# Bench inkjet printer for sample tubes

**Who needs it**
- Laboratories that store samples in small tubes. Stickers come off in the freezer and handwriting gets misread.
- We sell through laboratory dealers, who install and repair with hand tools.

**What it must do**
- Print on 1.5 and 2 ml tubes: 11 mm across, up to 47 mm long, caps up to 13 mm.
- Take at least 30 tubes a load, and mark a load within 10 s.
- Carry 1 kg on the rack.
- Let the print head's height be set over at least 50 mm, without tools.

**What it must fit**
- The bought ink system: head 41 × 47 × 230 mm, about 1 kg, with a fixed umbilical in 18.5 mm conduit. It prints at a steady 300 mm/s, 5 to 15 mm above the tube, and needs position pulses.
- A bench place 600 mm wide, deep and high, all motion included, plugs excluded.
- 230 V mains, 100 W at most; Ethernet.
- 30 kg at most, for two people to lift.

**How it is used**
- Open for loading. Strokes end 25 mm clear of fixed parts (ISO 13854, finger). Drives push a hand with 140 N at most (ISO/TS 15066).
- People lean with 100 N on the work surface, the middle of the rack's front edge or the head's side, and turn hand controls with up to 0.6 N m.
- Ketone ink and solvent drip. The head is rinsed in place. No liquid may reach the electrics.

**Numbers**
- 200 a year.
- Works cost: 2,500 euros at most, without the ink system.

**Our means**
- A small workshop and assembly room. Suppliers within reach cast, mould, print, machine, weld, cut gears, bend sheet, coat, and build electronics.

**Design reasoning**

## What 600 mm of bench allows

I lay the tubes flat in rows of 12 at 13.5 mm pitch, rows 64 mm apart. Two rows hold only 24 tubes. Three hold 36 and need about 541 mm of depth: 190 for the rack, 195 for its stroke between stops, 25 for a finger, 60 for the column and 71 for the umbilical and fittings behind it. A fourth would add 64 mm to the rack and 64 mm to its stroke, and 669 mm is too deep. So the rack has three rows and measures 210 × 190 mm. The drip pan reaches 29 mm farther forward than the rack does, which makes 570 mm in all.

The tubes of a row span 11 × 13.5 + 11 = 160 mm. An X stroke of 250 mm leaves at least 35 mm to reach 300 mm/s. A Y stroke of 191 mm brings every barrel under the nozzle.

## What moves, and what drives it

| Choice | Taken | Rejected, and why |
|---|---|---|
| Printing motion | Rack on two stacked slides, head still | Head on a gantry: saves bench space, but drags an 18.5 mm conduit through 250 × 191 mm while it prints |
| X drive | Ball screw, lead 12 mm | Long belt: its stretch lies between the encoder and the rack, and that encoder places the dots |
| X motor | Behind the beam | In line: sticks out about 60 mm past the left wall and sweeps beside the stop button |
| Y drive | Belt, 40 mm a turn | Second ball screw: dearer, and Y stands still while printing |
| Head height | Knob and worm | Motor: a third driver and cable for a rare setting |
| Base | Folded sheet round a flat bed | Casting: needs a pattern, and its rail seats still need milling |

## Printing at a steady 300 mm/s

A 30:20 belt turns the screw, so one motor turn moves the rack 18 mm. At 300 mm/s the motor runs at 1,000 rpm and the screw at 1,500. The 1,000-line encoder gives a pulse every 0.018 mm, which also paces the ink.

Carriage, rack and load weigh about 2.8 kg. Reaching speed in 35 mm takes 0.3² / (2 × 0.035) = 1.3 m/s², or 3.6 N plus friction and rotor. The drive is rated at 45 N.

The load time allows a gentle Y ramp of 0.6 m/s². A 64 mm step then takes 2 × √(0.064 / 0.6) = 0.65 s. About 5.5 kg needs 3.3 N plus friction, against 39 N at speed. Three sweeps of 1.0 s and two steps make 4.3 s.

## An open stage and fingers

At its full 2 A the 0.55 N m X motor could push with 2π × 0.55 / 0.018 = 192 N, which is too much. I set it to 1 A: 96 N before losses. The Y motor at 1.6 A gives 0.44 / 0.00637 = 69 N.

Rubber stops lie 2 mm beyond each working stroke. As they touch, 25 mm remains between rack and column, and between carriage plate and belt housing. That gap sets where the column stands: front face 399 mm from the base's front.

## Holding the rack up under a hand

Two 15 mm rails stand 220 mm apart on an 8 mm bed. Two risers pass through slots in the deck and carry the beam. Inside it, a 10 mm spine holds one 12 mm rail under the screw.

A hand on the rack's front edge presses 85 mm ahead of the beam's middle. The Y blocks sit 20 mm ahead of it and 30 mm behind. Uplift is 100 × 65 / 50 = 130 N, and up to 146 N falls on one rear block with the rack fully right.

The bed is aluminium. In steel it would weigh 7.8 kg more and take the machine past 30 kg.

## Holding the head still

The head hangs from a 50 × 60 × 3 mm steel column on a solid 20 × 40 mm arm. Its 46 × 55 × 236 mm housing takes the bought 41 × 47 × 230 mm body. A 100 N side push gives 22 N m at the arm's root. Bending stress there is 22,000 / 2,667 = 8 MPa, and about 9 MPa with the bolt, dowel and shaft holes taken off. The two M5 bolts act 10 mm from the arm's edge, so each sees 1.1 kN.

The knob turns a single-start worm on a 17-tooth wheel. A pinion then lifts a rack on a dovetail slide: 2.5 mm a turn, 60 mm in all. The worm's lead angle is 4.6°, so friction should hold the head; that takes a coefficient over 0.075 in the greased mesh and must be tested.

A hand turning with 0.6 N m against a stop would overload the small wheel. A clutch in the knob slips at about 0.15 N m.

## Keeping ink out of the base

The front deck is one folded tray that drains over its front edge, 10 mm ahead of the front panel. A steel drip pan hangs under that edge on two thumb screws, because ketone solvent burns and would run across the bench. It holds 0.2 l. Low rims run along both slots, and a rubber seal dams the rear. A folded shield roofs the supply under the right slot, and the motion board lies behind the slots. The belt housing's roof runs on as a hood over the X motor, which would otherwise stand uncovered behind the beam. The hood is turned down in front of the motor and open at the back, where a full wall would leave only 23 mm to the slot's rear end. The head's housing draws off forward after two thumb screws, and a beaker stands on the deck for rinsing.

Under the deck a folded guard spans 338 mm from post to post. With 100 N at mid-span it bears 8.4 N m over 280 mm³, or 30 MPa, and sags 0.1 mm. It has 1 mm before it meets the moving cross plate.

## Materials and processes at 200 a year

| Pieces | Material | Process, and what it asks |
|---|---|---|
| Pan, shells, decks, guards, covers | steel DC01, 1.2 to 2 mm | Laser and brake; bends in one direction where possible |
| Drip pan | stainless steel 304, 1.5 mm | Laser and brake; ends welded in tight |
| Head housing | aluminium 5052-H32 | Laser and brake |
| Bed, cross plate, carrier | aluminium 6061-T6 | Laser outline; seats and dowel holes in one set-up |
| End panels, posts, head lid | aluminium 6061-T6 | Laser from plate, then machined, and tapped where screws go in |
| Spine, risers, motor plate, nut block, gear block, column cap | aluminium 6061-T6 | Milled; bearing seats bored through |
| Tube rack | acetal | Milled from sheet, underside first |
| Column; arm | steel S235 tube; aluminium 6063-T6 bar | Sawn, then machined |
| Worm, knob, knob hub | stainless steel 303 | Turned |
| Worm wheel; pinion and Z rack | phosphor bronze; steel 42CrMo4 | Gears hobbed; rack milled |
| Z slide, gib | brass | Milled; laser cut |
| Deck seal | EPDM | Laser cut |

No piece needs a mould or die. Motors, rails, ball screw, belts, bearings, drivers, computer, 24 V supply and print head are bought.

## Leads and umbilical

The X motor, encoder and sensor leads are flat cables side by side in a chain. Its 15.5 mm radius is 11 times the thickest, 1.4 mm. The umbilical arches over the column to a clip on the rear panel and flexes only when the head is raised or lowered.

## Building and repairing it

The Y drive, electrics and column go onto the open bed first. The belt is clamped before it is tightened. The X drive is built on its spine at the bench and set on the risers. The leads are plugged in before the shield, decks and shells close the base; the stop button's has slack for drawing the left shell off. Shells slide off sideways for repair, and the rack lifts off two pins. Hand tools serve for that, but the rear deck lifts only with head, arm, knob and gear block off; a deck split at the column should be tried.

## Check against the brief

| Target | Verdict |
|---|---|
| 30 tubes, both sizes | Met: 36, in 11.2 × 48 mm seats at 13.5 mm pitch |
| Load in 10 s | Met by calculation: 4.3 s |
| 1 kg on the rack | Met: X needs 3.6 N and Y 3.3 N, plus friction, against 45 and 39 N |
| Head height 50 mm, no tools | Met: 60 mm, but 24 knob turns |
| Print gap 5 to 15 mm | Met: 6 mm to the barrel at the lowest setting |
| Steady 300 mm/s, position pulses | Speed to be tested; pulses met, one per 0.018 mm |
| 600 mm place | Met: about 490 wide, 570 deep with the drip pan, 545 high with the head up |
| 30 kg | 25 kg budget, estimated 24; to be weighed |
| 230 V, 100 W; Ethernet | 24 V × 3.3 A = 79 W, about 93 W at 85 % efficiency; to be measured. Ethernet met |
| 25 mm at stroke ends | Missed in the beam's open top, where the nut and its block close on their stops; met at the rack, carriage plate and risers, with 27 mm at the working ends; the stops must be set in by what their rubber gives. Bellows on both sides of the carriage plate must close the opening; whether they fold into 25 mm has to be worked out |
| Push of 140 N | 96 N at most by calculation; impact to be tested |
| 100 N leaning | Deck met along its middle, over the guard: 30 MPa against 140 for DC01; its edges, 70 mm beyond the guard, to be calculated and tested; the rack and the head, calculated above only in part, to be finished and tested |
| 0.6 N m on the knob | To be tested: slip depends on friction |
| No liquid on the electrics | Missed under the left slot, where two motor leads lie open to drips; elsewhere to be tested with solvent; a hood roofs the X motor, and the motor's heat under it has to be tested, as has the white paint, which ketones can soften |
| 200 a year | Not shown: drilling and tapping jigs, but no moulds; the hours for four machines a week must be added up |
| 2,500 euros | Not costed; folded sheet and the hand-set head serve it, but suppliers must quote before release |

What stays open:
- The slots are open, and only the blocks' wipers protect the Y rails. Nothing roofs the two motor leads that cross under the left slot; covers that travel with the risers must be designed.
- Gaps of 4 mm under the head, 13 mm between beam and deck, 4 mm between beam and shells, 10 mm over the belt housing and its hood, and 2 mm between hood and carriage plate can still catch a finger. Only the limited push protects it there. The buyer must be asked whether that is enough; if not, these edges need guards. The stop button cuts both motors, so that the finger can be pulled free.
- Y has no encoder, so a lost step shows only at the next homing. The controller must check Y at its home sensor after each load, or marks may be misplaced unseen.
- Several leads on the motion board share one plug type and must be cut to length, until keyed plugs rule out a swap.

The model below still shows the machine without the bellows and the slot covers. They hold up its release.

design.py (build123d, millimetres) builds the pieces and their assembly, and ends with product, the parts list, where each made piece names the folder of its shop programs. Its other words: bodies: what moves as one, the first standing still; joins: how the copies of a body hold; joints: a tree, each at 0 in the pose drawn; stops: copies that meet at the end of a range; couples: gears, screws, belts and cables; cables: drawn only; order: each copy with the way it comes from, and how far; show: about six seconds of the product at work; slings: cloth or cord fast to two bodies; carries: the load of its use; yearly: how many are made in a year; spec: the ratings, loads, sizes and flows of such a product; drives: what moves each axis; tools: tool points with their payload; unit: two parts of one bought reducer or screw. Part 1 of 4:

FILE: design.py
import math
from functools import cache

from build123d import *


# Directions, alignments and threads
UP, DOWN, FRONT, REAR, LEFT, RIGHT = (0, 0, 1), (0, 0, -1), (0, -1, 0), (0, 1, 0), (-1, 0, 0), (1, 0, 0)
STANDING, HANGING = (Align.CENTER, Align.CENTER, Align.MIN), (Align.CENTER, Align.CENTER, Align.MAX)
SIDES = (-1, 1)
PITCH = {2: 0.4, 2.5: 0.45, 3: 0.5, 4: 0.7, 5: 0.8, 6: 1}
CLEAR = {2: 2.2, 2.5: 2.7, 3: 3.4, 4: 4.5, 5: 5.5, 6: 6.6}
COUNTERBORE = {2: 4.2, 3: 6, 4: 7.5, 5: 9}
PRESS, SLIP = -0.02, 0.02  # reamed holes, against the size of their pin
LEAD_IN = 0.3
POCKET_PLAY = 0.3  # a plate in its pocket
FINGER_GAP = 25  # ISO 13854: what a slide leaves at the end of its stroke

# Base: an H in section, with a channel along the deck and a like relief underneath
BASE_W, BASE_D, BASE_H, FOOT_H = 430, 500, 72, 8
CHANNEL_W, CHANNEL_H = 224, 9
DECK_W, SEAM = CHANNEL_W - 2 * CHANNEL_H, 0.4
SHELL_T, SHELL_R, PAN_T, PAN_R, PANEL_T = 1.5, 1.5, 2, 2, 10
INSIDE_W = BASE_W - 2 * SHELL_T
SLOT_OUT = 124
SLOT_REAR = 380  # a finger's gap behind the X motor at the rear buffer
RIM_L = 5  # the foot of each slope runs on along the slot, so that ink and solvent stay on the deck
SEAL_H, SEAL_T = 5, 5
DECK_LAP = 8  # the shells lie this far over the decks' flanges
LIP_H, LIP_RELIEF_W, LIP_RELIEF_L = 6.5, 2, 4.5
PANEL_YS = (PANEL_T / 2, BASE_D - PANEL_T / 2)
SIDE_SCREW_ZS = (8, BASE_H - 8)
POST_Y = 25
REAR_POST_Y = 363
FRONT_DECK_SCREWS = [(0, y) for y in (PANEL_YS[0], POST_Y, REAR_POST_Y)]
REAR_DECK_SCREWS = [(s * 25, PANEL_YS[1]) for s in SIDES]
PAN_SCREWS = [(-160, 0), (-25, CHANNEL_H), (25, CHANNEL_H), (160, 0)]  # x and height over the underside
FOOT_D, FOOT_STUD = 20, 18
FEET = [(s * 193, y) for s in SIDES for y in (25, BASE_D - 25)]
DRIP_LIP, DRIP_L, DRIP_D, DRIP_H, DRIP_BACK_H, DRIP_Z = 10, 250, 40, 24, 44, 24  # the deck's edge stands out over the drip pan
DRIP_SCREWS = [(s * 116, 34) for s in SIDES]  # x and height over the drip pan's underside, beside the deck's edge
BED_W, BED_D, BED_T = 410, 470, 8
BED_Z = FOOT_H + CHANNEL_H + PAN_T
BED_TOP = BED_Z + BED_T
CHANNEL_Z = FOOT_H + BASE_H - CHANNEL_H
VENT_L, VENT_W, VENTS = 50, 4, [(s * 165, 200 + 12 * k) for s in SIDES for k in range(10)]
SPACER_D, SPACER_BORE = 12, 6.2

# Miniature profile rails: width, height, waist, hole pitch, height over the block, gap under it, block width, length, steel length, hole pitches, thread depth
RAIL_15 = dict(w=15, h=10, waist=12.6, pitch=40, top=16, gap=4, block_w=32, block_l=42.1, steel=26.7, along=20, across=25, deep=4)
RAIL_12 = dict(w=12, h=8, waist=10, pitch=25, top=13, gap=3, block_w=27, block_l=34.7, steel=21.7, along=15, across=20, deep=3.5)
RAIL_SINK, RAIL_SEAT, RAIL_SEAT_PLAY = 4.5, 1, 0.1

# NEMA 17 steppers and GT2 belts
MOTOR_S, MOTOR_L, MOTOR_PITCH, MOTOR_PILOT, MOTOR_SHAFT_D, MOTOR_SHAFT_L, MOTOR_CAPS = 42.3, 48, 31, 22, 5, 24, (8, 9)
MOTOR_HOLES = [(a * MOTOR_PITCH / 2, b * MOTOR_PITCH / 2) for a in SIDES for b in SIDES]
ENCODER_L, ENCODER_PLUGS, ENCODER_PLUG_W, ENCODER_PLUG_H = 18, (-4, 9), 8, 6
ROTOR_D, AIR_GAP = 22, 0.1
FLAT = 0.5  # depth of every flat that a set screw bears on
BELT_PITCH, BELT_BACK, BELT_LAND = 2, 0.376, 0.254
BELT_TOOTH = [(0.216, 0.706), (0.481, 0.471), (0.68, 0)]
PULLEY_HUB_D, PULLEY_HUB_L, PULLEY_FLANGE_T = 16, 7, 1


def moved(points, to):
    return [(x + to[0], y + to[1]) for x, y in points]


def pitch_radius(teeth):
    return teeth * BELT_PITCH / (2 * math.pi)


# Y axis, under the deck
BEAM_Y, Y_TRAVEL = 191, (-105, 86)  # at the rear buffer the rack stays a finger's gap off the column
Y_RAIL_X, Y_RAIL_Y, Y_RAIL_L, Y_RAIL_HOLES, Y_BLOCK_Y = 110, 181, 310, 8, 25
Y_GUIDE_Y = 5  # blocks and pads ride this far behind the beam's middle: a finger's gap off the slots' front edges and off the drip shield
Y_RAIL_Z = BED_TOP - RAIL_SEAT
Y_RAIL_SCREWS = [(s * Y_RAIL_X, Y_RAIL_Y + (k - (Y_RAIL_HOLES - 1) / 2) * RAIL_15["pitch"]) for s in SIDES for k in range(Y_RAIL_HOLES)]
Y_BLOCKS = [(a * Y_RAIL_X, Y_GUIDE_Y + b * Y_BLOCK_Y) for a in SIDES for b in SIDES]
Y_BLOCK_SCREWS = [(x + a * RAIL_15["across"] / 2, y + b * RAIL_15["along"] / 2) for x, y in Y_BLOCKS for a in SIDES for b in SIDES]
CROSS_T, CROSS_WAIST, CROSS_PAD_W, CROSS_PAD_L, SINK_M3 = 8, 44, 36, 80, 3.5
CROSS_Z = Y_RAIL_Z + RAIL_15["top"]
CROSS_TOP = CROSS_Z + CROSS_T
CROSS_END = Y_RAIL_X + CROSS_PAD_W / 2
Y_TEETH, Y_BELT_W, IDLER_Y, Y_BELT_TEETH = 20, 9, 44, 324
Y_MOTOR_Y = IDLER_Y + (Y_BELT_TEETH - Y_TEETH) * BELT_PITCH / 2
Y_BELT_Z = CROSS_TOP + BELT_LAND - pitch_radius(Y_TEETH)  # the upper run lies on the cross plate
GRIP_W, GRIP_L, GRIP_DEEP, GRIP_COUNT = 1.5, 13, 0.8, 23  # grooves that take the belt's teeth
CLAMP_W, CLAMP_L, CLAMP_T, CLAMP_SQUEEZE = 30, 40, 4, 0.04
CLAMP_SCREWS = [(a * 10, b * 13) for a in SIDES for b in SIDES]
CLAMP_Z = CROSS_TOP + BELT_LAND + BELT_BACK - CLAMP_SQUEEZE
Y_MOTOR_X, BRACKET_T, BRACKET_WEB, BRACKET_W, BRACKET_L, BRACKET_EAR_Y, EAR_H = 18, 10, 4, 44, 76, 30, 9
BRACKET_X = Y_MOTOR_X - BRACKET_WEB
BRACKET_SCREWS = [(BRACKET_X + BRACKET_T / 2, Y_MOTOR_Y + s * BRACKET_EAR_Y) for s in SIDES]
WINDOW_X, WINDOW_L, WINDOW_W = 40, 60, 47  # the motor sinks into the bed
IDLER_W, IDLER_SLEEVE_D, IDLER_SLEEVE_L = 13, 8, 14
IDLER_X0, IDLER_X1, IDLER_D, IDLER_BASE_T, IDLER_POST_T, IDLER_POST_H, IDLER_TAKE_UP = -24, 30, 24, 5, 8, 25, 4
IDLER_SCREW_XS = (-18, 24)
TENSION_X, TENSION_Z = IDLER_SLEEVE_L / 2 + IDLER_POST_T / 2, 11
POST_X0, POST_X1, POST_T = -7, 17, 10
POST_H = CHANNEL_Z - 2 * SHELL_T - BED_TOP
REAR_POST_X0, REAR_POST_X1, REAR_POST_TOE, REAR_POST_SCREW_XS = -24, 10, -56, (-49, -32)
GUARD_X0, GUARD_X1, GUARD_FRONT, GUARD_MOTOR_Y, GUARD_PLAY = -27, 33, 11, 324, 1  # the cross plate runs in a slit too narrow for a finger
UPPER_GUARD_Z, UPPER_GUARD_END = CROSS_TOP + GUARD_PLAY, SLOT_REAR + 15
UPPER_GUARD_H, LOWER_GUARD_H = CHANNEL_Z - SHELL_T - UPPER_GUARD_Z, CROSS_Z - GUARD_PLAY - BED_TOP
LOWER_GUARD_END, GUARD_FLOOR_YS, GUARD_TAIL_X = 357, (60, 306), 8
GUARD_SCREWS = [(x, y) for x in (-16, 22) for y in (80, 290)]
BUFFER_D, BUFFER_H, BUFFER_BORE, OVERRUN = 20, 24, 6.2, 2
BUFFERS = [(-40, BEAM_Y + end + s * (CROSS_WAIST / 2 + OVERRUN + BUFFER_D / 2)) for s, end in zip(SIDES, Y_TRAVEL)]

# Slot sensors and their flags
FLAG_L, FLAG_T, FLAG_R, FLAG_REACH, FLAG_Z, FLAG_TOP, FLAG_HOLE_Z, FLAG_HOLE_X = 40, 1, 1, 6.5, 7, 23, 19, 4
SENSOR_Y, SENSOR_W, SENSOR_L, SENSOR_T, SENSOR_H, SENSOR_FOOT, SENSOR_HOLE_X = 6.2, 8.8, 24, 6, 13.5, 2, 8
SENSOR_WIRE = (3, 7)  # where its lead leaves: behind its middle, and over its foot
SENSOR_LEAD = FLAG_L / 2 + 0.5  # the flag cuts the light 0.5 past the working travel and 1.5 before the buffer
Y_SENSOR_SCREWS = [(-CROSS_END - SENSOR_Y, BEAM_Y + end + s * SENSOR_LEAD + t * SENSOR_HOLE_X) for s, end in zip(SIDES, Y_TRAVEL) for t in SIDES]

# Cable chain, for flat high-flex leads that lie side by side; its radius is 11 times the thickest
CHAIN_X, CHAIN_W, CHAIN_H, CHAIN_R, CHAIN_WALL, CHAIN_SKIN, CHAIN_LINK = -70, 23, 9.4, 15.5, 1.2, 1.2, 10
CHAIN_MOVING_Y, CHAIN_LOOP_Y, CHAIN_FIXED_Y = BEAM_Y - 8, BEAM_Y - 80, BEAM_Y - 18
CHAIN_END_L, CHAIN_EAR_X, CHAIN_EAR_T, CHAIN_PIN_D, CHAIN_PIN_Y = 20, 17, 2, 3, -4
CHAIN_PAD_W, CHAIN_PAD_T = 42, BED_TOP + 2 * CHAIN_R - CROSS_TOP
CHAIN_SCREWS = [[(CHAIN_X + s * CHAIN_EAR_X, y + CHAIN_END_L / 2) for s in SIDES] for y in (CHAIN_FIXED_Y, CHAIN_MOVING_Y)]

# Risers and beam; the beam's pieces are measured from the middle of its underside
BEAM_Z, BEAM_L, BEAM_W, BEAM_H, COVER_T, COVER_R, COVER_GAP = 84, 430, 55, 37, 1.2, 1.2, 0.2
OPENING_W, OPENING_END = 34, 200
HOUSING_L, HOUSING_H = 43, 46
HOOD_L, HOOD_Y, HOOD_LIP = 66, 30, 8  # over the X motor, 2 clear of it and of the carriage plate
HOUSING_REAR = 78
HOUSING_X = HOUSING_L - BEAM_L / 2
COVER_SCREW_XS, COVER_SCREW_Z = (-90, 103), 4.5
HOUSING_SCREW_X, HOUSING_SCREW_ZS = HOUSING_X - 9, (14, 29)
BELT_COVER_PLAY, BELT_COVER_HOLE_D = 1, 4  # the belt cover seats on the motor plate's top and rear edge; its front wall and its holes leave room for powder and brake
RISER_X, RISER_T, RISER_L, RISER_HEAD_H, RISER_TOP_X, RISER_LAND, RISER_SLOPE, RISER_SEAT = 114, 10, 52, 11, -25, 1, 30, 1
RISER_GROOVE_W, RISER_GROOVE_H = 7, 4  # the head straddles the deck's rim
RISER_TOE_X = RISER_TOP_X + (RISER_HEAD_H - RISER_LAND) * math.tan(math.radians(RISER_SLOPE))
RISER_Z = CROSS_TOP - RISER_SEAT
SLOT_FRONT = BEAM_Y + Y_TRAVEL[0] - OVERRUN - RISER_L / 2 - FINGER_GAP  # ahead of the risers at the front buffer
RISER_H = BEAM_Z - RISER_Z
RISER_SCREW_Y, RISER_SINK, RISER_DOWEL, RISER_FOOT_DOWEL_IN = 11, 6, (-15, -11), 5
SPINE_W, SPINE_T, SPINE_END, SPINE_GROOVE_W, SPINE_FLOOR = BEAM_W - 2 * COVER_T, 10, 210, 30, 6
SPINE_SCREW_Y, SINK_M4 = 20.5, 4.5
SPINE_SCREWS = [(a * RISER_X, b * SPINE_SCREW_Y) for a in SIDES for b in SIDES]
SPINE_DOWELS = [(s * (RISER_X + RISER_DOWEL[0]), s * RISER_DOWEL[1]) for s in SIDES]
DOWEL_SLOT_L = 5.5  # the second of two dowels that stand far apart runs in a slot
LEAD_NOTCH_X, LEAD_NOTCH_W, LEAD_NOTCH_Y = -123, 8, 18  # the sensor leads drop through here

# X axis, inside the beam
X_TRAVEL = (-115, 135)  # at the left stop the carriage plate stays a finger's gap off the belt housing
X_RAIL_X, X_RAIL_L, X_RAIL_HOLES, X_BLOCK_X = 5, 350, 14, 17.5
X_GUIDE_X = -10  # blocks, nut and flag ride this far from the rack's middle
X_RAIL_Z = SPINE_FLOOR - RAIL_SEAT
X_RAIL_SCREWS = [(X_RAIL_X + (k - (X_RAIL_HOLES - 1) / 2) * RAIL_12["pitch"], 0) for k in range(X_RAIL_HOLES)]
X_BLOCK_SCREWS = [(s * X_BLOCK_X + a * RAIL_12["along"] / 2, b * RAIL_12["across"] / 2) for s in SIDES for a in SIDES for b in SIDES]
SCREW_Z, SCREW_D, SCREW_LEAD, JOURNAL_D = 25, 8, 12, 6
NUT_D, NUT_L, NUT_FLANGE_D, NUT_FLANGE_H, NUT_FLANGE_T, NUT_HOLE_Y = 18, 20, 31, 20, 4, 12.5
BEARING_D, BEARING_W, BEARING_RING_D, BEARING_SHOULDER_D = 13, 5, 8.2, 11  # 686
BEARING_FLANGE_D, BEARING_FLANGE_T, BEARING_SEAT_D = 15, 1.1, 12.99  # F686ZZ, in an M7 seat
PLATE_T, PLATE_STEP, PLATE_STEP_Y, PLATE_SCREW_Z, PLATE_DOWEL, MOTOR_TAKE_UP = 12, 6, 30, 5, (11, 3), 2
PLATE_X = HOUSING_X - PLATE_T
X_MOTOR_X, X_MOTOR_Z = HOUSING_X - PLATE_STEP, 21.5
X_MOTOR_TEETH, X_SCREW_TEETH, X_BELT_W, X_BELT_TEETH, X_BELT_C = 30, 20, 6, 79, 53.906
X_MOTOR_Y = math.sqrt(X_BELT_C**2 - (SCREW_Z - X_MOTOR_Z) ** 2)
X_BELT_X = PLATE_X - 12.5
SHIM_T, LOCK_NUT_T, SCREW_THREAD_L, SCREW_TAIL = 1, 3, 7.5, 24
END_BLOCK_X, END_BLOCK_L, END_BLOCK_H, END_BLOCK_SCREW_Y, END_BLOCK_SINK, BEARING_FLOAT = 194, 12, 28.5, 11, 4, 0.5
END_BLOCK_SCREWS = [(END_BLOCK_X + END_BLOCK_L / 2, s * END_BLOCK_SCREW_Y) for s in SIDES]
RING_D, RING_BORE, RING_T = 18, 10, 5
NUT_BLOCK_X0, NUT_BLOCK_X1, NUT_BLOCK_W, NUT_BOSS_X, NUT_BOSS_H, NUT_BLOCK_BORE, NUT_BLOCK_SINK = -40, 58, 31, 36, 22, 10, 9
NUT_BLOCK_Z = X_RAIL_Z + RAIL_12["top"]
X_SENSOR_SCREWS = [(X_GUIDE_X + end + s * SENSOR_LEAD + t * SENSOR_HOLE_X, NUT_BLOCK_W / 2 + SENSOR_Y) for s, end in zip(SIDES, X_TRAVEL) for t in SIDES]

# Carriage, carrier and rack
CARRIAGE_Z, CARRIAGE_L, CARRIAGE_W, CARRIAGE_T, CARRIAGE_BOSS, CARRIAGE_H = 40, 60, 56, 7, 50, 16
CARRIAGE_NOTCH_W, CARRIAGE_NOTCH_H, CARRIAGE_NOTCH_DEEP = 14, 4, 7
CARRIAGE_SCREWS, CARRIAGE_SINK = [(X_GUIDE_X + x, b * 10) for x in (0, X_BLOCK_X) for b in SIDES], 7  # between the guide blocks' screws
CARRIER_L, CARRIER_W, CARRIER_T, CARRIER_R = 204, 184, 5, 4
CARRIER_SCREWS, CARRIER_DOWELS = [(a * 18, b * 19) for a in SIDES for b in SIDES], [(0, s * 19) for s in SIDES]
CARRIER_Z = BEAM_Z + CARRIAGE_Z + CARRIAGE_H
PIN_D, PIN_H, PIN_HEAD_D, PIN_HEAD_H, PIN_PRESS = 6, 6, 9, 2, 0.03
PINS = [(s * 96, -86) for s in SIDES]
RACK_L, RACK_W, RACK_T, RACK_R, RACK_PIN_HOLE, RACK_PIN_DEEP, RACK_PIN_SLOT = 210, 190, 15, 6, 6.2, 8, 8
RACK_Z = CARRIER_Z + CARRIER_T
TUBES, TUBE_PITCH, ROWS, ROW_PITCH, FIRST_ROW = 12, 13.5, 3, 64, -51
TUBE_XS = [(k - (TUBES - 1) / 2) * TUBE_PITCH for k in range(TUBES)]
ROW_YS = [FIRST_ROW + k * ROW_PITCH for k in range(ROWS)]
BAR_L, BAR_W, BAR_H, BAR_CHAMFER = 200, 20, 10, 3.5
SEAT_D, NOTCH_L = 11.2, 16  # takes a 1.5 or 2 ml microcentrifuge tube, 11 across and up to 47 long, with a lid 13 across
TUBE_Z = 2.5  # the tubes' axis over the rack: notches and saddles are sunk to it, so that barrel, lid and hinge pass under the lowered head
TUBE_END_YS = [y - BAR_W / 2 + NOTCH_L for y in ROW_YS]
SADDLE_L, SADDLE_END_R, TROUGH_L = 36.5, 5, 166  # the saddle carries the barrel from the tube's end to its lid
LID_TROUGH_W, LID_TROUGH_DEEP, TAB_TROUGH_W, TAB_TROUGH_DEEP, TROUGH_R = 11.5, 5, 6, 9, 2.6  # square walls stop a screw cap, or a flip cap's tab
BAR_DOWEL_X, BAR_DOWEL_Y, BAR_DOWEL_D, BAR_DOWEL_L, BAR_DOWEL_IN = 92, 3, 4, 14, 5
BAR_SLOT_W, BAR_SLOT_DEEP, BAR_RELIEF_D = 4.1, 10, 7  # both dowels stand in slots along the bar, so that it lifts out askew
BAR_SLOT_XS = (-BAR_DOWEL_X, BAR_DOWEL_X + (DOWEL_SLOT_L - BAR_DOWEL_D) / 2)  # the thumb screw pinches the right dowel against its slot's end; the left one is free, so the bar takes no force
BAR_SLOTS = [(x, y + BAR_DOWEL_Y) for x in BAR_SLOT_XS for y in ROW_YS]
THUMB_D, THUMB_H, THUMB_DOME, THUMB_Z, THUMB_L = 10, 5, 3, 10, 12

# Column and arm
HEIGHT, COLUMN_W, COLUMN_D, COLUMN_R, COLUMN_Y = 420, 50, 60, 4, 429
COLUMN_WALL, COLUMN_PLAY = 3, 1  # its wall, and the gap round it in the deck
PLUG_GAP, PLUG_CHAMFER = 2, 2.5  # plugs are drawn against the right and rear walls, and clear the tube's tolerance, corners and seam at the left and front
WALL_PLAY = 0.6  # round all that passes the tube's wall into a plug: 0.3 for the wall's thickness, 0.1 for the jig, 0.1 for powder
PLUG_W, PLUG_D = COLUMN_W - 2 * COLUMN_WALL - PLUG_GAP, COLUMN_D - 2 * COLUMN_WALL - PLUG_GAP
PLUG_LEFT, PLUG_RIGHT, PLUG_FRONT, PLUG_REAR = [(PLUG_GAP + s * size) / 2 for size in (PLUG_W, PLUG_D) for s in SIDES]
SHOE_W, SHOE_D, SHOE_T, SHOE_SPIGOT = 90, 84, 9, 27
SHOE_SCREWS, SHOE_DOWELS = [(a * 36, b * 32) for a in SIDES for b in SIDES], [(s * 36, 0) for s in SIDES]
COLUMN_SCREW_AT, COLUMN_SIDE_SCREW_Z, COLUMN_REAR_SCREW_Z = 14, 18, 9
CAP_T, CAP_SPIGOT, CAP_SCREW_Z = 2, 10, 6
COLUMN_Z = BED_TOP + SHOE_T
COLUMN_L = HEIGHT - CAP_T - COLUMN_Z
ARM_Z, ARM_W, ARM_H, ARM_L, ARM_R = 263, 20, 40, 176, 3
ARM_BORE, ARM_PLAY = 8, 1.6  # its play in the window takes up the same, and its own coat
ARM_REAR = COLUMN_Y + PLUG_FRONT
ARM_FRONT = ARM_REAR - ARM_L
ARM_BOLT_ZS, ARM_DOWELS, ARM_DOWEL_IN = (2, 12.5), [(-6, -2.5), (-6, 16.5)], 7  # x and z from the arm's axis, alike at both ends
KNOB_Y, KNOB_D, KNOB_H, KNOB_STEM_D, KNOB_COLLAR_D, KNOB_COLLAR_X, KNOB_END = -4, 18, 10, 11, 12.8, 34, 47
GEAR_SCREW_YS, GEAR_SCREW_Z, KNOB_HOLE_D = (4, 22), 13, 15

# Head setting: knob, slip clutch, worm, wheel, shaft, pinion, rack; worm, collars, rack, dovetail and clutch are greased with lithium grease NLGI 2
MODULE, GEAR_TEETH, BACKLASH, PRESSURE_ANGLE = 0.8, 17, 0.12, 20
GEAR_R, TOOTH_PITCH = MODULE * GEAR_TEETH / 2, MODULE * math.pi
WORM_D, WORM_L, WORM_COLLAR_D, WORM_COLLAR_X, WORM_JOURNAL_D, WORM_X0, WORM_X1 = 10, 14, 7.6, 9, 5.95, -19, 35
WORM_LEAD_ANGLE = math.degrees(math.atan(MODULE / WORM_D))  # under 5 degrees, so it holds the head
WORM_TIP_R, WORM_ROOT_R = WORM_D / 2 + MODULE, WORM_D / 2 - 1.25 * MODULE
GAP_SLOPE = math.tan(math.radians(PRESSURE_ANGLE))
GAP_FLOOR = TOOTH_PITCH / 2 - 2.5 * MODULE * GAP_SLOPE  # width of a tooth gap at its root, on worm and rack
SHAFT_DROP = GEAR_R + WORM_D / 2
SHAFT_Z, SHAFT_D, SHAFT_FLAT_L = ARM_Z - SHAFT_DROP, 5, 6
HUB_D, WHEEL_FACE, PINION_FACE, PINION_L, SET_SCREW_D, SET_SCREW_AT, END_PLAY = 10, 6, 5, 9.6, 2.5, 2.3, 0.1
BUSH_D, BUSH_L, BUSH_FLANGE_D, BUSH_FLANGE_T = 9, 8, 13, 2
GEAR_BLOCK_H, GEAR_BORE_D, GEAR_BORE_L, GEAR_BOLT_WALL, GEAR_LIFT_AT = 50, 16, 26.5, 7, (-11, 2)
GEAR_REAR_X, GEAR_REAR_Z, BUSH_KEY_D, BUSH_KEY_DEEP, REST_SCREW_D = 14.5, 19, 5, 16, 4
GEAR_REAR_SCREWS, REST_Z = [(a * GEAR_REAR_X, b * GEAR_REAR_Z) for a in SIDES for b in SIDES], -(GEAR_BLOCK_H + REST_SCREW_D) / 2
WORM_BUSH_D, WORM_BUSH_BORE, WORM_BUSH_FLANGE_D, WORM_BUSH_FLANGE_T, WORM_BUSH_PLAY, WORM_HOLE_D = 12, 6, 13.5, 1.5, 0.04, 14
WORM_BUSH_X, WORM_BUSH_GROOVE_D, WORM_BUSH_GROOVE_W = -PLUG_LEFT, 11.4, 3.6
WORM_BUSH_L, WORM_BUSH_GROOVE_Z = WORM_BUSH_X - WORM_COLLAR_X - END_PLAY, WORM_BUSH_X - GEAR_REAR_X
KNOB_X0, KNOB_SET_X = 22.5, 31
KNOB_BORE_L = WORM_X1 - KNOB_X0 + 1

# Slip clutch in the knob: two disc springs press with 135 N, so it slips at 0.15 N m, five times what lifts the head; the wheel's teeth then bear 110 N, 85 MPa at the root
DISC_D, DISC_BORE, DISC_T, DISC_H, DISC_SQUEEZE = 12.5, 6.2, 0.35, 0.8, 0.25  # DIN 2093 C
CLUTCH_RECESS_D, CLUTCH_WEB, FRICTION_T, CLUTCH_CAP_T = 13, 2.4, 1.6, 2.5
SPIGOT_END = KNOB_END - CLUTCH_CAP_T
WEB_X1 = SPIGOT_END - 2 * (DISC_H - DISC_SQUEEZE)
WEB_X0 = WEB_X1 - CLUTCH_WEB

# Dovetail slide behind the head; its pieces are measured from the back of the housing
Z_TRAVEL = 60
GUIDE_Z, GUIDE_L, GUIDE_W, GUIDE_CHAMFER, GUIDE_FRONT, GUIDE_BACK = 242, 100, 36, 5, 0.6, 17
HEAD_BACK = ARM_FRONT - GUIDE_BACK
SLIDE_Z, SLIDE_L, SLIDE_T, SLIDE_NECK, SLIDE_LAND, DOVETAIL_ANGLE = 175, 193, 5, 25, 0.5, 60
DOVETAIL_PLAY, FLOOR_PLAY = 0.05, 0.3
FLANK = 1 / math.tan(math.radians(DOVETAIL_ANGLE))
Z_RACK_Z, Z_RACK_L, Z_RACK_W, Z_RACK_T, Z_RACK_END, Z_RACK_SINK, Z_RACK_GAPS = 176, 90, 6, 5, 3.5, 2.2, range(-26, 3)
Z_RACK_X = GEAR_R - MODULE
Z_RACK_SCREW_ZS = (Z_RACK_Z + Z_RACK_END, Z_RACK_Z + Z_RACK_L - Z_RACK_END)
GIB_X, GIB_Z, GIB_W, GIB_L, GIB_T, GIB_SCREW_PITCH = -3.5, 312, 8, 48, 2, 28
STOP_HEAD_D, GUIDE_SINK = 5.5, 5.5
STOP_ZS = (GUIDE_Z - Z_TRAVEL - STOP_HEAD_D / 2, GUIDE_Z + GUIDE_L + STOP_HEAD_D / 2)
TICK_X, TICK_L, TICK_D, TICK_DEEP, TICK_PITCH = 7, 6, 1.5, 0.15, 5  # the head's height is read at the guide's top edge
TICK_ZS = range(GUIDE_Z + GUIDE_L - Z_TRAVEL, GUIDE_Z + GUIDE_L + 1, TICK_PITCH)
PINION_Y = HEAD_BACK + SLIDE_T + FLOOR_PLAY
WHEEL_END = COLUMN_Y + KNOB_Y + WHEEL_FACE / 2
WHEEL_L = round(WHEEL_END - ARM_REAR - BUSH_FLANGE_T - END_PLAY, 1)
SHAFT_L = round(ARM_REAR + GEAR_BORE_L + BUSH_L - BUSH_FLANGE_T - PINION_Y)
SHAFT_FLATS = [(PINION_L - SET_SCREW_AT, RIGHT), (WHEEL_END - WHEEL_L + SET_SCREW_AT - PINION_Y, FRONT)]  # along the shaft, and the way each faces
Z_RACK_GAP_ZS = [SHAFT_Z - Z_RACK_Z + k * TOOTH_PITCH for k in Z_RACK_GAPS]

# Head and umbilical
HEAD_Z, HEAD_W, HEAD_D, HEAD_L, HEAD_WALL, HEAD_R = 174, 46, 55, 236, 1.5, 1.5
HEAD_Y = HEAD_BACK - HEAD_D / 2
JET_W, JET_D, JET_R, JET_SOCKET, JET_PAD_D, LID_T, LID_SCREW_X = 41, 47, 3, 12, 11, 6, 15
JET_L, JET_Y, JET_PAD_X = HEAD_L - LID_T, HEAD_BACK - JET_D / 2, HEAD_W / 2 - HEAD_WALL
JET_BAY_W, JET_BAY_Y, JET_BAY_H, JET_FLOOR, JET_SLIT = 33, 12, 150, 2, (2, 12)
HOUSING_PLAY = JET_PAD_X - JET_W / 2  # between the housing and both head and lid: 0.86 when painted, 0.56 at the brake's limit
LID_D = HEAD_D - HEAD_WALL - HOUSING_PLAY
HEAD_SCREW_ZS = (196, 228, 358)
HOUSING_THUMB_Y, HOUSING_THUMB_ZS, HOUSING_THUMB_L, HOUSING_HOLE_D = 6.5, (215, 370), 6, 4  # from the back, on the left side
CONDUIT_D, CONDUIT_ROOT_D, CONDUIT_BORE, CONDUIT_PITCH, CLIP_T, CLIP_W, CLIP_HOLE = 18.5, 16.3, 14.3, 4.5, 1.4, 12, 17
CONDUIT_CREST, CONDUIT_GROOVE = 0.45, 0.72  # as parts of the pitch
CLIP_X, CLIP_Z, COUPLING_Z, COUPLING_D, COUPLING_H, ELBOW_D, ELBOW_L = 20, 55, 8, 21, 28, 18, 30
CLIP_Y = BASE_D + CLIP_T + CONDUIT_D / 2
CONDUIT_ARCH = [(0, 193, 440), (-2, 224, 463), (-6, 287, 474), (-11, 358, 470), (-15, 426, 451), (-16, 474, 425), (-10, 506, 368), (-3, 519, 299), (5, 520, 216), (14, 515, 145)]
CONDUIT_RISE, CONDUIT_FALL = HEAD_Z + HEAD_L + 2, 72  # it is straight below these heights

# Electrics on the bed and the rear panel
SUPPLY_AT, SUPPLY_L, SUPPLY_W, SUPPLY_H, SUPPLY_STEP, TERMINAL_PITCH = (138, 408), 129, 97, 30, 17, 9.5
SUPPLY_HOLES, SUPPLY_SINK = [(a * 52.5, b * 38.5) for a in SIDES for b in SIDES], 3.8  # its maker lets screws go in 2 at most
SUPPLY_SCREWS, KEY_HOLE_D = moved(SUPPLY_HOLES, SUPPLY_AT), 7
TERMINAL_YS = [-12.25 + (k - 3) * TERMINAL_PITCH for k in range(7)]  # L, N, earth, two minus, two plus
SHIELD_X0, SHIELD_X1, SHIELD_Y, SHIELD_FOOT, SHIELD_H, SHIELD_L, SHIELD_SLOPE = 70, 205, 356, 14, 33, 54, 5  # what falls through the right slot runs off forward
SHIELD_SCREWS = [(x, SHIELD_Y - 9) for x in (85, 190)]
BOARD_AT, BOARD_L, BOARD_W, BOARD_T, BOARD_R, STANDOFF_H = (-135, 432), 110, 80, 1.6, 3, 6  # behind the slots, under the closed rear deck
BOARD_HOLES = [(a * (BOARD_L / 2 - 4.5), b * (BOARD_W / 2 - 4.5)) for a in SIDES for b in SIDES]
BOARD_Z = BED_TOP + STANDOFF_H
SOCKETS = {"supply": (47, -14), "x power": (-38, -18), "y power": (-22, -18), "x step": (-36, -34), "y step": (-21, -34), "y home": (-7, -34), "y limit": (6, -34),
           "x home": (19, -34), "x limit": (32, -34), "encoder": (47, 6), "stop": (-35, 34), "computer": (-8, 34), "trigger": (30, 34)}
DRIVERS, DRIVER_W, DRIVER_L, DRIVER_H, DRIVER_FOOT, DRIVER_HOLE_Y, DRIVER_PLUG_Y, DRIVER_PLUG_H = [(-175, 338), (-175, 246)], 55, 86, 20, 3, 39.5, 24, 5
DRIVER_PLUG_XS = {"power": -17, "step": 0, "motor": 17}
COMPUTER_AT, COMPUTER_W, COMPUTER_L, COMPUTER_LAN, COMPUTER_HEADER = (-175, 110), 56, 85, (-17, 44.5, 8), (24.5, -10, 10)
COMPUTER_HOLES = [(a * 24.5, y) for a in SIDES for y in (-39, 19)]
RJ45_W, RJ45_H, RJ45_IN, RJ45_OUT, RJ45_LATCH_W = 11.7, 6.6, 14, 26, 6  # IEC 60603-7 plug, with its boot
EARTHS = [((145, 463), 180), ((56, 392), 90), ((178, 476), 180)]  # place, and the way the lug points
PANEL_EARTH, BARE_D, SPOT_FACE = (125, 50), 10, 0.3
LUG_L, LUG_T, WASHER_T, BOND_WASHER_T = 17, 0.75, 0.5, 0.4
FITTING_Z, PANEL_SKIN, PANEL_POCKET_H, PANEL_POCKETS = 44, 2, 32, [(-209, -171), (-88, -52), (40, 100)]
INLET_X, INLET_CUT, LAN_X, LAN_CUT, LAN_SCREW_X, TRIGGER_X, TRIGGER_HOLE = 70, (47.5, 27.5), -190, (16.5, 14.5), 14, -70, 16.2
STOP_Y, STOP_HOLE = 50, 16.2  # in the left wall, at the operator's hand
EARTH_POST, EARTH_POST_D, EARTH_POST_L = (205, 21), 10, 28
INLET_DEEP, INLET_TABS, TAB_L = 24, {"live": -8, "neutral": -15, "earth": 12}, 8
INLET_PLAY, INLET_FLANGE_T, INLET_EAR_D, INLET_HOLES = 0.5, 3, 9, [(0, s * 20) for s in SIDES]
STOP_DEEP, STOP_TAB, LAN_DEEP, TRIGGER_DEEP = 28, (3.5, 4), 22, 12
DRIVER_SCREWS = [(x, y + s * DRIVER_HOLE_Y) for x, y in DRIVERS for s in SIDES]
IDLER_SCREWS, POST_SCREWS = [(x, IDLER_Y) for x in IDLER_SCREW_XS], [(x, POST_Y) for x in IDLER_SCREW_XS] + [(x, REAR_POST_Y) for x in REAR_POST_SCREW_XS]
BED_THREADS = {
    2.5: moved(COMPUTER_HOLES, COMPUTER_AT),
    3: Y_SENSOR_SCREWS + CHAIN_SCREWS[0] + DRIVER_SCREWS + GUARD_SCREWS + SHIELD_SCREWS + moved(BOARD_HOLES, BOARD_AT) + Y_RAIL_SCREWS,
    4: BRACKET_SCREWS + IDLER_SCREWS + POST_SCREWS + [place for place, _ in EARTHS],
    6: FEET + BUFFERS + moved(SHOE_SCREWS, (0, COLUMN_Y)),
}


# Features that many pieces share
def at(point, out=UP, x=None):
    """A place whose z axis points out of the face that it lies on."""
    return Location(Plane(origin=point, x_dir=x, z_dir=out))


def on(points, z, out=UP):
    return [at((x, y, z), out) for x, y in points]


def spun(*profile):
    """A solid of revolution about z, from (radius, z) corners."""
    with BuildPart() as solid:
        with BuildSketch(Plane.XZ):
            Polygon(*profile, align=None)
        revolve(axis=Axis.Z)
    return solid.part


def cut(places, form):
    with Locations(*places):
        add(form, mode=Mode.SUBTRACT)


def drill(places, d, depth):
    cut(places, spun((0, 0), (d / 2, 0), (d / 2, -depth), (0, -depth)))


def ream(places, d, depth):
    """A fitting hole with a lead-in."""
    cut(places, spun((0, 0), (d / 2 + LEAD_IN, 0), (d / 2, -LEAD_IN), (d / 2, -depth), (0, -depth)))


def tap(places, d, depth):
    """A blind thread, drilled three pitches deeper."""
    core, floor = (d - PITCH[d]) / 2, depth + 3 * PITCH[d]
    cut(places, spun((0, 0), (d / 2, 0), (d / 2, -depth), (core, -depth), (core, -floor), (0, -floor - 0.6 * core)))


def counterbore(places, d, sink, depth):
    drill(places, CLEAR[d], depth)
    drill(places, COUNTERBORE[d], sink)


def countersink(places, d, depth):
    """For an ISO 10642 head."""
    rim, r = 1.12 * d, CLEAR[d] / 2
    cut(places, spun((0, 0), (rim, 0), (r, r - rim), (r, -depth), (0, -depth)))


def span(x0, x1, y0, y1, z0, z1, mode=Mode.ADD):
    with Locations(((x0 + x1) / 2, (y0 + y1) / 2, (z0 + z1) / 2)):
        Box(abs(x1 - x0), abs(y1 - y0), abs(z1 - z0), mode=mode)


def folded(corners, t, r):
    """The section of a bent sheet, from the corners of its middle line."""
    with BuildSketch() as section:
        with BuildLine():
            FilletPolyline(*corners, radius=r + t / 2)
        trace(line_width=t)
    return section.sketch


def relief(inset):
    """The corners of the relief underneath, inset into the base, from right to left."""
    x = CHANNEL_W / 2 + inset * math.tan(math.radians(22.5))
    return [(x, inset), (x - CHANNEL_H, inset + CHANNEL_H), (CHANNEL_H - x, inset + CHANNEL_H), (-x, inset)]


# Base
SHELL_X, SHELL_TOP = (BASE_W - SHELL_T) / 2, BASE_H - SHELL_T / 2
SHELL_LINE = [(SHELL_X, 0), (SHELL_X, SHELL_TOP), (CHANNEL_W / 2, SHELL_TOP)]
LIP_LINE = [(SLOT_OUT + SHELL_T / 2, BASE_H - LIP_H), (SLOT_OUT + SHELL_T / 2, SHELL_TOP), (SLOT_OUT + LIP_RELIEF_L, SHELL_TOP)]
PAN_LINE = [(INSIDE_W / 2, PAN_T / 2), *relief(PAN_T / 2), (-INSIDE_W / 2, PAN_T / 2)]
DECK_EDGE, DECK_RISE = CHANNEL_W / 2 + DECK_LAP, CHANNEL_H - SHELL_T


def trough(floor, inset):
    """The corners of a deck's floor, slopes and flanges, inset from its upper face, from right to left."""
    x, z = DECK_W / 2 + inset * math.tan(math.radians(22.5)), floor - inset
    right = [(DECK_EDGE, z + DECK_RISE), (x + DECK_RISE, z + DECK_RISE), (x, z)]
    return right + [(-x, z) for x, z in right[::-1]]


DECK_LINE = trough(SHELL_T, SHELL_T / 2)
RIM_RISE, (RIM_X, RIM_Z) = RIM_L * math.sin(math.radians(45)), DECK_LINE[2]
RIM_LINE = [(RIM_X + RIM_RISE, RIM_Z + RIM_RISE), (RIM_X, RIM_Z), (-RIM_X, RIM_Z), (-RIM_X - RIM_RISE, RIM_Z + RIM_RISE)]


def make_right_shell():  # it slides on sideways under the beam, last of the base's pieces
    with BuildPart() as shell:
        with BuildSketch(Plane.XZ):
            add(folded(SHELL_LINE, SHELL_T, SHELL_R))
        extrude(amount=-BASE_D)
        span(DECK_W / 2, SLOT_OUT + LIP_RELIEF_L, SLOT_FRONT, SLOT_REAR, BASE_H / 2, BASE_H + 1, Mode.SUBTRACT)
        with BuildSketch(Plane.XZ.offset(-SLOT_FRONT - LIP_RELIEF_W)):  # the slot's edge is turned down
            add(folded(LIP_LINE, SHELL_T, SHELL_R))
        extrude(amount=SLOT_FRONT - SLOT_REAR + 2 * LIP_RELIEF_W)
        drill([at((BASE_W / 2, y, z), RIGHT) for y in PANEL_YS for z in SIDE_SCREW_ZS], CLEAR[3], SHELL_T)
    return shell.part


def make_left_shell():
    with BuildPart() as shell:
        add(mirror(make_right_shell(), about=Plane.YZ, mode=Mode.PRIVATE))
        drill([at((-BASE_W / 2, STOP_Y, FITTING_Z - FOOT_H), LEFT)], STOP_HOLE, SHELL_T)
    return shell.part


def make_front_deck():  # a tray without a seam that drains over the front edge: full slopes ahead of the slots, rims along them; it slides in under the beam
    with BuildPart() as deck:
        with BuildSketch(Plane.XZ):
            add(folded(DECK_LINE, SHELL_T, SHELL_R))
        extrude(amount=-SLOT_FRONT)
        with BuildSketch(Plane.XZ.offset(DRIP_LIP)):
            add(folded(RIM_LINE, SHELL_T, SHELL_R))
        extrude(amount=SEAM - SLOT_REAR - DRIP_LIP)
        drill(on(FRONT_DECK_SCREWS, SHELL_T), CLEAR[3], SHELL_T)
    return deck.part


def make_rear_deck():  # a trough without a seam over the supply and the board; it slides up the column
    with BuildPart() as deck:
        with BuildSketch(Plane.XZ.offset(-SLOT_REAR)):
            add(folded(DECK_LINE, SHELL_T, SHELL_R))
        extrude(amount=SLOT_REAR - BASE_D)
        with BuildSketch():
            with Locations((0, COLUMN_Y)):
                RectangleRounded(COLUMN_W + 2 * COLUMN_PLAY, COLUMN_D + 2 * COLUMN_PLAY, COLUMN_R + COLUMN_PLAY)
        extrude(amount=SHELL_T, mode=Mode.SUBTRACT)
        drill(on(REAR_DECK_SCREWS, SHELL_T), CLEAR[3], SHELL_T)
    return deck.part


def make_deck_seal():  # dams the tray's rear end, astride the seam between the decks; drawn lying
    half = DECK_W / 2
    with BuildPart() as seal:
        with BuildSketch() as outline:
            Polygon((-half, 0), (half, 0), (half + RIM_RISE, RIM_RISE), (half + RIM_RISE, SEAL_H), (-half - RIM_RISE, SEAL_H), (-half - RIM_RISE, RIM_RISE), align=None)
            fillet(outline.vertices().group_by(Axis.Y)[0], SHELL_R)
        extrude(amount=SEAL_T)
    return seal.part


SHIELD_LINE = [(SHIELD_Y - SHIELD_FOOT, SHELL_T / 2), (SHIELD_Y, SHELL_T / 2), (SHIELD_Y, SHIELD_H), (SHIELD_Y + SHIELD_L, SHIELD_H + SHIELD_L * math.tan(math.radians(SHIELD_SLOPE)))]


def make_drip_shield():  # roofs the supply under the end of the right slot and the seam between the decks
    with BuildPart() as shield:
        with BuildSketch(Plane.YZ.offset(SHIELD_X0)):
            add(folded(SHIELD_LINE, SHELL_T, SHELL_R))
        extrude(amount=SHIELD_X1 - SHIELD_X0)
        drill(on(SHIELD_SCREWS, SHELL_T), CLEAR[3], SHELL_T)
    return shield.part


def make_pan():
    with BuildPart() as pan:
        with BuildSketch(Plane.XZ):
            add(folded(PAN_LINE, PAN_T, PAN_R))
        extrude(amount=-BASE_D)
        drill(on(FEET, PAN_T), CLEAR[6], PAN_T)
        drill([at((x, y, z + PAN_T)) for x, z in PAN_SCREWS for y in PANEL_YS], CLEAR[4], PAN_T)
        drill(on(SUPPLY_SCREWS, CHANNEL_H + PAN_T), KEY_HOLE_D, CHANNEL_H + PAN_T)  # way in to the supply's screws
        with BuildSketch():  # air comes in ahead of the supply and under the drivers
            with Locations(*VENTS):
                SlotOverall(VENT_L, VENT_W)
        extrude(amount=PAN_T, mode=Mode.SUBTRACT)
    return pan.part


def end_panel(deck_screws):
    """Drawn lying; its top edge is let down for the deck and the deck's flanges."""
    x, top, ledge = INSIDE_W / 2, BASE_H - SHELL_T, DECK_EDGE + SEAM
    _, *seat, _ = trough(BASE_H - CHANNEL_H, SHELL_T)
    with BuildPart() as panel:
        with BuildSketch() as outline:
            Polygon((x, PAN_T), (x, top), (ledge, top), (ledge, top - SHELL_T), *seat, (-ledge, top - SHELL_T), (-ledge, top), (-x, top), (-x, PAN_T), *relief(PAN_T)[::-1], align=None)
            fillet([v for v in outline.vertices() if abs(v.X) < CHANNEL_W / 2 + PAN_T and abs(v.Y - top + CHANNEL_H) > 1], 3)
            fillet([v for v in outline.vertices() if abs(v.X) > x - 1], SHELL_R)
        extrude(amount=PANEL_T)
        tap([at((s * x, z, PANEL_T / 2), (s, 0, 0)) for s in SIDES for z in SIDE_SCREW_ZS], 3, 8)
        tap([at((x, top - CHANNEL_H, PANEL_T / 2), REAR) for x, _ in deck_screws], 3, 8)
        tap([at((x, z + PAN_T, PANEL_T / 2), FRONT) for x, z in PAN_SCREWS], 4, 10)
    return panel.part


def make_front_panel():
    with BuildPart() as panel:
        add(end_panel(FRONT_DECK_SCREWS[:1]))
        tap(on(moved(DRIP_SCREWS, (0, DRIP_Z - FOOT_H)), PANEL_T), 3, 6)
    return panel.part


DRIP_LINE = [(-SHELL_T / 2, DRIP_BACK_H), (-SHELL_T / 2, SHELL_T / 2), (SHELL_T / 2 - DRIP_D, SHELL_T / 2), (SHELL_T / 2 - DRIP_D, DRIP_H)]


def make_drip_pan():  # catches what the front deck drains; its ends are welded in
    with BuildPart() as pan:
        with BuildSketch(Plane.YZ):
            add(folded(DRIP_LINE, SHELL_T, SHELL_R))
        extrude(amount=DRIP_L / 2, both=True)
        for s in SIDES:
            span(s * (DRIP_L / 2 - SHELL_T), s * DRIP_L / 2, SHELL_T - DRIP_D, -SHELL_T, SHELL_T, DRIP_H)
        drill([at((x, -SHELL_T, z), FRONT) for x, z in DRIP_SCREWS], CLEAR[3], SHELL_T)
    return pan.part


def make_rear_panel():  # pocketed from the inside for the fittings
    z = FITTING_Z - FOOT_H
    with BuildPart() as panel:
        add(end_panel(REAR_DECK_SCREWS))
        with BuildSketch(Plane.XY.offset(PANEL_SKIN)):
            for x0, x1 in PANEL_POCKETS:
                with Locations(((x0 + x1) / 2, z)):
                    RectangleRounded(x1 - x0, PANEL_POCKET_H, 5.5)
        extrude(amount=PANEL_T, mode=Mode.SUBTRACT)
        with BuildSketch():
            with Locations((INLET_X, z)):
                RectangleRounded(*INLET_CUT, 1.5)  # IEC 60320 C14 inlet with switch
            with Locations((LAN_X, z)):
                RectangleRounded(*LAN_CUT, 1.5)  # RJ45
            with Locations((TRIGGER_X, z)):
                Circle(TRIGGER_HOLE / 2)
        extrude(amount=PANEL_SKIN, mode=Mode.SUBTRACT)
        drill(on([(LAN_X + s * LAN_SCREW_X, z) for s in SIDES], PANEL_SKIN), CLEAR[3], PANEL_SKIN)
        drill(on(moved(INLET_HOLES, (INLET_X, z)), PANEL_T), 3, PANEL_T)
        drill(on([(CLIP_X - CLIP_HOLE, CLIP_Z - FOOT_H)], PANEL_T), 5, PANEL_T)
        drill(on([(x, z - FOOT_H) for x, z in (EARTH_POST, PANEL_EARTH)], PANEL_T), 4, PANEL_T)
        drill(on([(PANEL_EARTH[0], PANEL_EARTH[1] - FOOT_H)], PANEL_T), BARE_D, SPOT_FACE)  # left bare for the earth lug
    return panel.part

def make_bed():
    with BuildPart() as bed:
        with BuildSketch():
            with Locations((0, BASE_D / 2)):
                RectangleRounded(BED_W, BED_D, 6)
            with Locations((WINDOW_X, Y_MOTOR_Y)):
                RectangleRounded(WINDOW_L, WINDOW_W, 3, mode=Mode.SUBTRACT)
        extrude(amount=BED_T)
        with BuildSketch(Plane.XY.offset(BED_T)):  # rail seats
            with Locations(*[(s * Y_RAIL_X, Y_RAIL_Y) for s in SIDES]):
                RectangleRounded(RAIL_15["w"] + RAIL_SEAT_PLAY, Y_RAIL_L + 12, 5.5)
        extrude(amount=-RAIL_SEAT, mode=Mode.SUBTRACT)
        for d, places in BED_THREADS.items():
            drill(on(places, BED_T), d, BED_T)
        ream(on(moved(SHOE_DOWELS, (0, COLUMN_Y)), BED_T), 4 + PRESS, BED_T)
        counterbore(on(SUPPLY_SCREWS, 0, DOWN), 3, SUPPLY_SINK, BED_T)
    return bed.part


# Y axis
def make_cross_plate():
    with BuildPart() as plate:
        with BuildSketch() as outline:
            Rectangle(2 * Y_RAIL_X, CROSS_WAIST)
            with Locations(*[(s * Y_RAIL_X, Y_GUIDE_Y) for s in SIDES]):
                Rectangle(CROSS_PAD_W, CROSS_PAD_L)
            fillet([v for v in outline.vertices() if abs(v.Y) < CROSS_WAIST / 2 + 1], 8)
            fillet([v for v in outline.vertices() if abs(v.Y - Y_GUIDE_Y) > CROSS_PAD_L / 2 - 1], 3)
        extrude(amount=CROSS_T)
        with BuildSketch(Plane.XY.offset(CROSS_T)):  # seats for the risers
            with GridLocations(2 * RISER_X, 0, 2, 1):
                RectangleRounded(RISER_T + RAIL_SEAT_PLAY, RISER_L + 8, 3.5)
        extrude(amount=-RISER_SEAT, mode=Mode.SUBTRACT)
        with BuildSketch(Plane.XY.offset(CROSS_T)):
            with GridLocations(0, BELT_PITCH, 1, GRIP_COUNT):
                SlotOverall(GRIP_L, GRIP_W)
        extrude(amount=-GRIP_DEEP, mode=Mode.SUBTRACT)
        counterbore(on(Y_BLOCK_SCREWS, CROSS_T), 3, SINK_M3, CROSS_T)
        drill(on([(a * RISER_X, b * RISER_SCREW_Y) for a in SIDES for b in SIDES], CROSS_T), 4, CROSS_T)
        ream(on([(s * RISER_X, 0) for s in SIDES], CROSS_T - RISER_SEAT), 3 + PRESS, CROSS_T)
        drill(on(CLAMP_SCREWS + moved(CHAIN_SCREWS[1], (0, -BEAM_Y)), CROSS_T), 3, CROSS_T)
        tap([at((-CROSS_END, s * FLAG_HOLE_X, BED_TOP + FLAG_HOLE_Z - CROSS_Z), LEFT) for s in SIDES], 3, 6)
    return plate.part


def make_belt_clamp():
    with BuildPart() as clamp:
        with BuildSketch():
            RectangleRounded(CLAMP_W, CLAMP_L, 3)
        extrude(amount=CLAMP_T)
        drill(on(CLAMP_SCREWS, CLAMP_T), CLEAR[3], CLAMP_T)
    return clamp.part


def make_chain_pad():
    with BuildPart() as pad:
        with BuildSketch():
            RectangleRounded(CHAIN_PAD_W, CHAIN_END_L, 3)
        extrude(amount=CHAIN_PAD_T)
        drill(on([(s * CHAIN_EAR_X, 0) for s in SIDES], CHAIN_PAD_T), CLEAR[3], CHAIN_PAD_T)
    return pad.part


def make_motor_bracket():  # drawn lying, about the motor's axis
    sole = BED_TOP - Y_BELT_Z
    with BuildPart() as bracket:
        with BuildSketch() as outline:
            Rectangle(BRACKET_W, MOTOR_S)
            with Locations((0, sole + EAR_H / 2)):
                Rectangle(BRACKET_L, EAR_H)
            fillet([v for v in outline.vertices() if v.Y > 0], 3)
            fillet([v for v in outline.vertices() if abs(v.X) < BRACKET_W / 2 + 1 and -MOTOR_S / 2 + 1 < v.Y < 0], 2)
        extrude(amount=BRACKET_T)
        span(-BRACKET_W / 2 - 2, BRACKET_W / 2 + 2, -MOTOR_S, MOTOR_S, BRACKET_WEB, BRACKET_T, Mode.SUBTRACT)
        ream(on([(0, 0)], BRACKET_WEB), MOTOR_PILOT + 0.1, BRACKET_WEB)  # NEMA 17 face
        drill(on(MOTOR_HOLES, BRACKET_WEB), CLEAR[3], BRACKET_WEB)
        drill([at((s * BRACKET_EAR_Y, sole + EAR_H, BRACKET_T / 2), REAR) for s in SIDES], CLEAR[4], EAR_H)
    return bracket.part


def make_idler_bracket():  # slides in its slots to tighten the belt
    x = IDLER_SLEEVE_L / 2
    with BuildPart() as bracket:
        span(IDLER_X0, IDLER_X1, -IDLER_D / 2, IDLER_D / 2, 0, IDLER_BASE_T)
        span(x, x + IDLER_POST_T, -IDLER_D / 2, IDLER_D / 2, 0, IDLER_POST_H)
        with BuildSketch():
            with Locations(*[(x, 0) for x in IDLER_SCREW_XS]):
                SlotCenterToCenter(IDLER_TAKE_UP, CLEAR[4], rotation=90)
        extrude(amount=IDLER_BASE_T, mode=Mode.SUBTRACT)
        drill([at((x + IDLER_POST_T, 0, Y_BELT_Z - BED_TOP), RIGHT)], 5, IDLER_POST_T)
        tap([at((TENSION_X, -IDLER_D / 2, TENSION_Z), FRONT)], 4, 12)
    return bracket.part


def make_front_post():  # props the deck and takes the belt's tension screw; drawn lying
    with BuildPart() as post:
        with BuildSketch() as outline:
            Polygon((IDLER_X0, 0), (IDLER_X1, 0), (IDLER_X1, EAR_H), (POST_X1, EAR_H), (POST_X1, POST_H), (POST_X0, POST_H), (POST_X0, EAR_H), (IDLER_X0, EAR_H), align=None)
            fillet([v for v in outline.vertices() if POST_X0 - 1 < v.X < POST_X1 + 1], 3)
        extrude(amount=POST_T)
        drill(on([(TENSION_X, TENSION_Z)], POST_T), CLEAR[4], POST_T)
        drill([at((x, EAR_H, POST_T / 2), REAR) for x in IDLER_SCREW_XS], CLEAR[4], EAR_H)
        tap([at((0, POST_H, POST_T / 2), REAR)], 3, 8)
    return post.part


def make_rear_post():  # props the deck and shuts the belt's tunnel behind the pulley; drawn lying
    with BuildPart() as post:
        with BuildSketch() as outline:
            Polygon((REAR_POST_TOE, 0), (REAR_POST_X1, 0), (REAR_POST_X1, POST_H), (REAR_POST_X0, POST_H), (REAR_POST_X0, EAR_H), (REAR_POST_TOE, EAR_H), align=None)
            fillet([v for v in outline.vertices() if v.Y > 0], 3)
        extrude(amount=POST_T)
        drill([at((x, EAR_H, POST_T / 2), REAR) for x in REAR_POST_SCREW_XS], CLEAR[4], EAR_H)
        tap([at((0, POST_H, POST_T / 2), REAR)], 3, 8)
    return post.part


def guard_line(web, rim):
    x0, x1 = GUARD_X0 + SHELL_T / 2, GUARD_X1 - SHELL_T / 2
    return [(x0, rim), (x0, web), (x1, web), (x1, rim)]


UPPER_GUARD_LINE, LOWER_GUARD_LINE = guard_line(UPPER_GUARD_H - SHELL_T / 2, 0), guard_line(SHELL_T / 2, LOWER_GUARD_H)
GUARD_BEND = SHELL_R + SHELL_T


def make_upper_guard():  # roofs the Y belt and carries the deck from post to post
    with BuildPart() as guard:
        with BuildSketch(Plane.XZ.offset(-GUARD_FRONT)):
            add(folded(UPPER_GUARD_LINE, SHELL_T, SHELL_R))
        extrude(amount=GUARD_FRONT - UPPER_GUARD_END)
        span(GUARD_X1 - GUARD_BEND, GUARD_X1, GUARD_MOTOR_Y, UPPER_GUARD_END, 0, UPPER_GUARD_H, Mode.SUBTRACT)
        drill(on([(0, POST_Y), (0, REAR_POST_Y)], UPPER_GUARD_H), CLEAR[3], SHELL_T)
    return guard.part


def make_lower_guard():  # its floor leaves room for the idler and the motor
    with BuildPart() as guard:
        with BuildSketch(Plane.XZ.offset(-GUARD_FRONT)):
            add(folded(LOWER_GUARD_LINE, SHELL_T, SHELL_R))
        extrude(amount=GUARD_FRONT - LOWER_GUARD_END)
        span(GUARD_X0, GUARD_X1, GUARD_FRONT, GUARD_FLOOR_YS[0], 0, GUARD_BEND, Mode.SUBTRACT)
        span(GUARD_TAIL_X, GUARD_X1, GUARD_FLOOR_YS[1], LOWER_GUARD_END, 0, GUARD_BEND, Mode.SUBTRACT)
        span(GUARD_TAIL_X, GUARD_X1, GUARD_MOTOR_Y, LOWER_GUARD_END, 0, LOWER_GUARD_H, Mode.SUBTRACT)
        drill(on(GUARD_SCREWS, SHELL_T), CLEAR[3], SHELL_T)
    return guard.part


def make_flag():
    with BuildPart() as flag:
        with BuildSketch(Plane.YZ):
            add(folded([(FLAG_T / 2, FLAG_TOP), (FLAG_T / 2, FLAG_Z + FLAG_T / 2), (FLAG_REACH, FLAG_Z + FLAG_T / 2)], FLAG_T, FLAG_R))
        extrude(amount=FLAG_L / 2, both=True)
        drill([at((s * FLAG_HOLE_X, FLAG_T, FLAG_HOLE_Z), REAR) for s in SIDES], CLEAR[3], FLAG_T)
    return flag.part
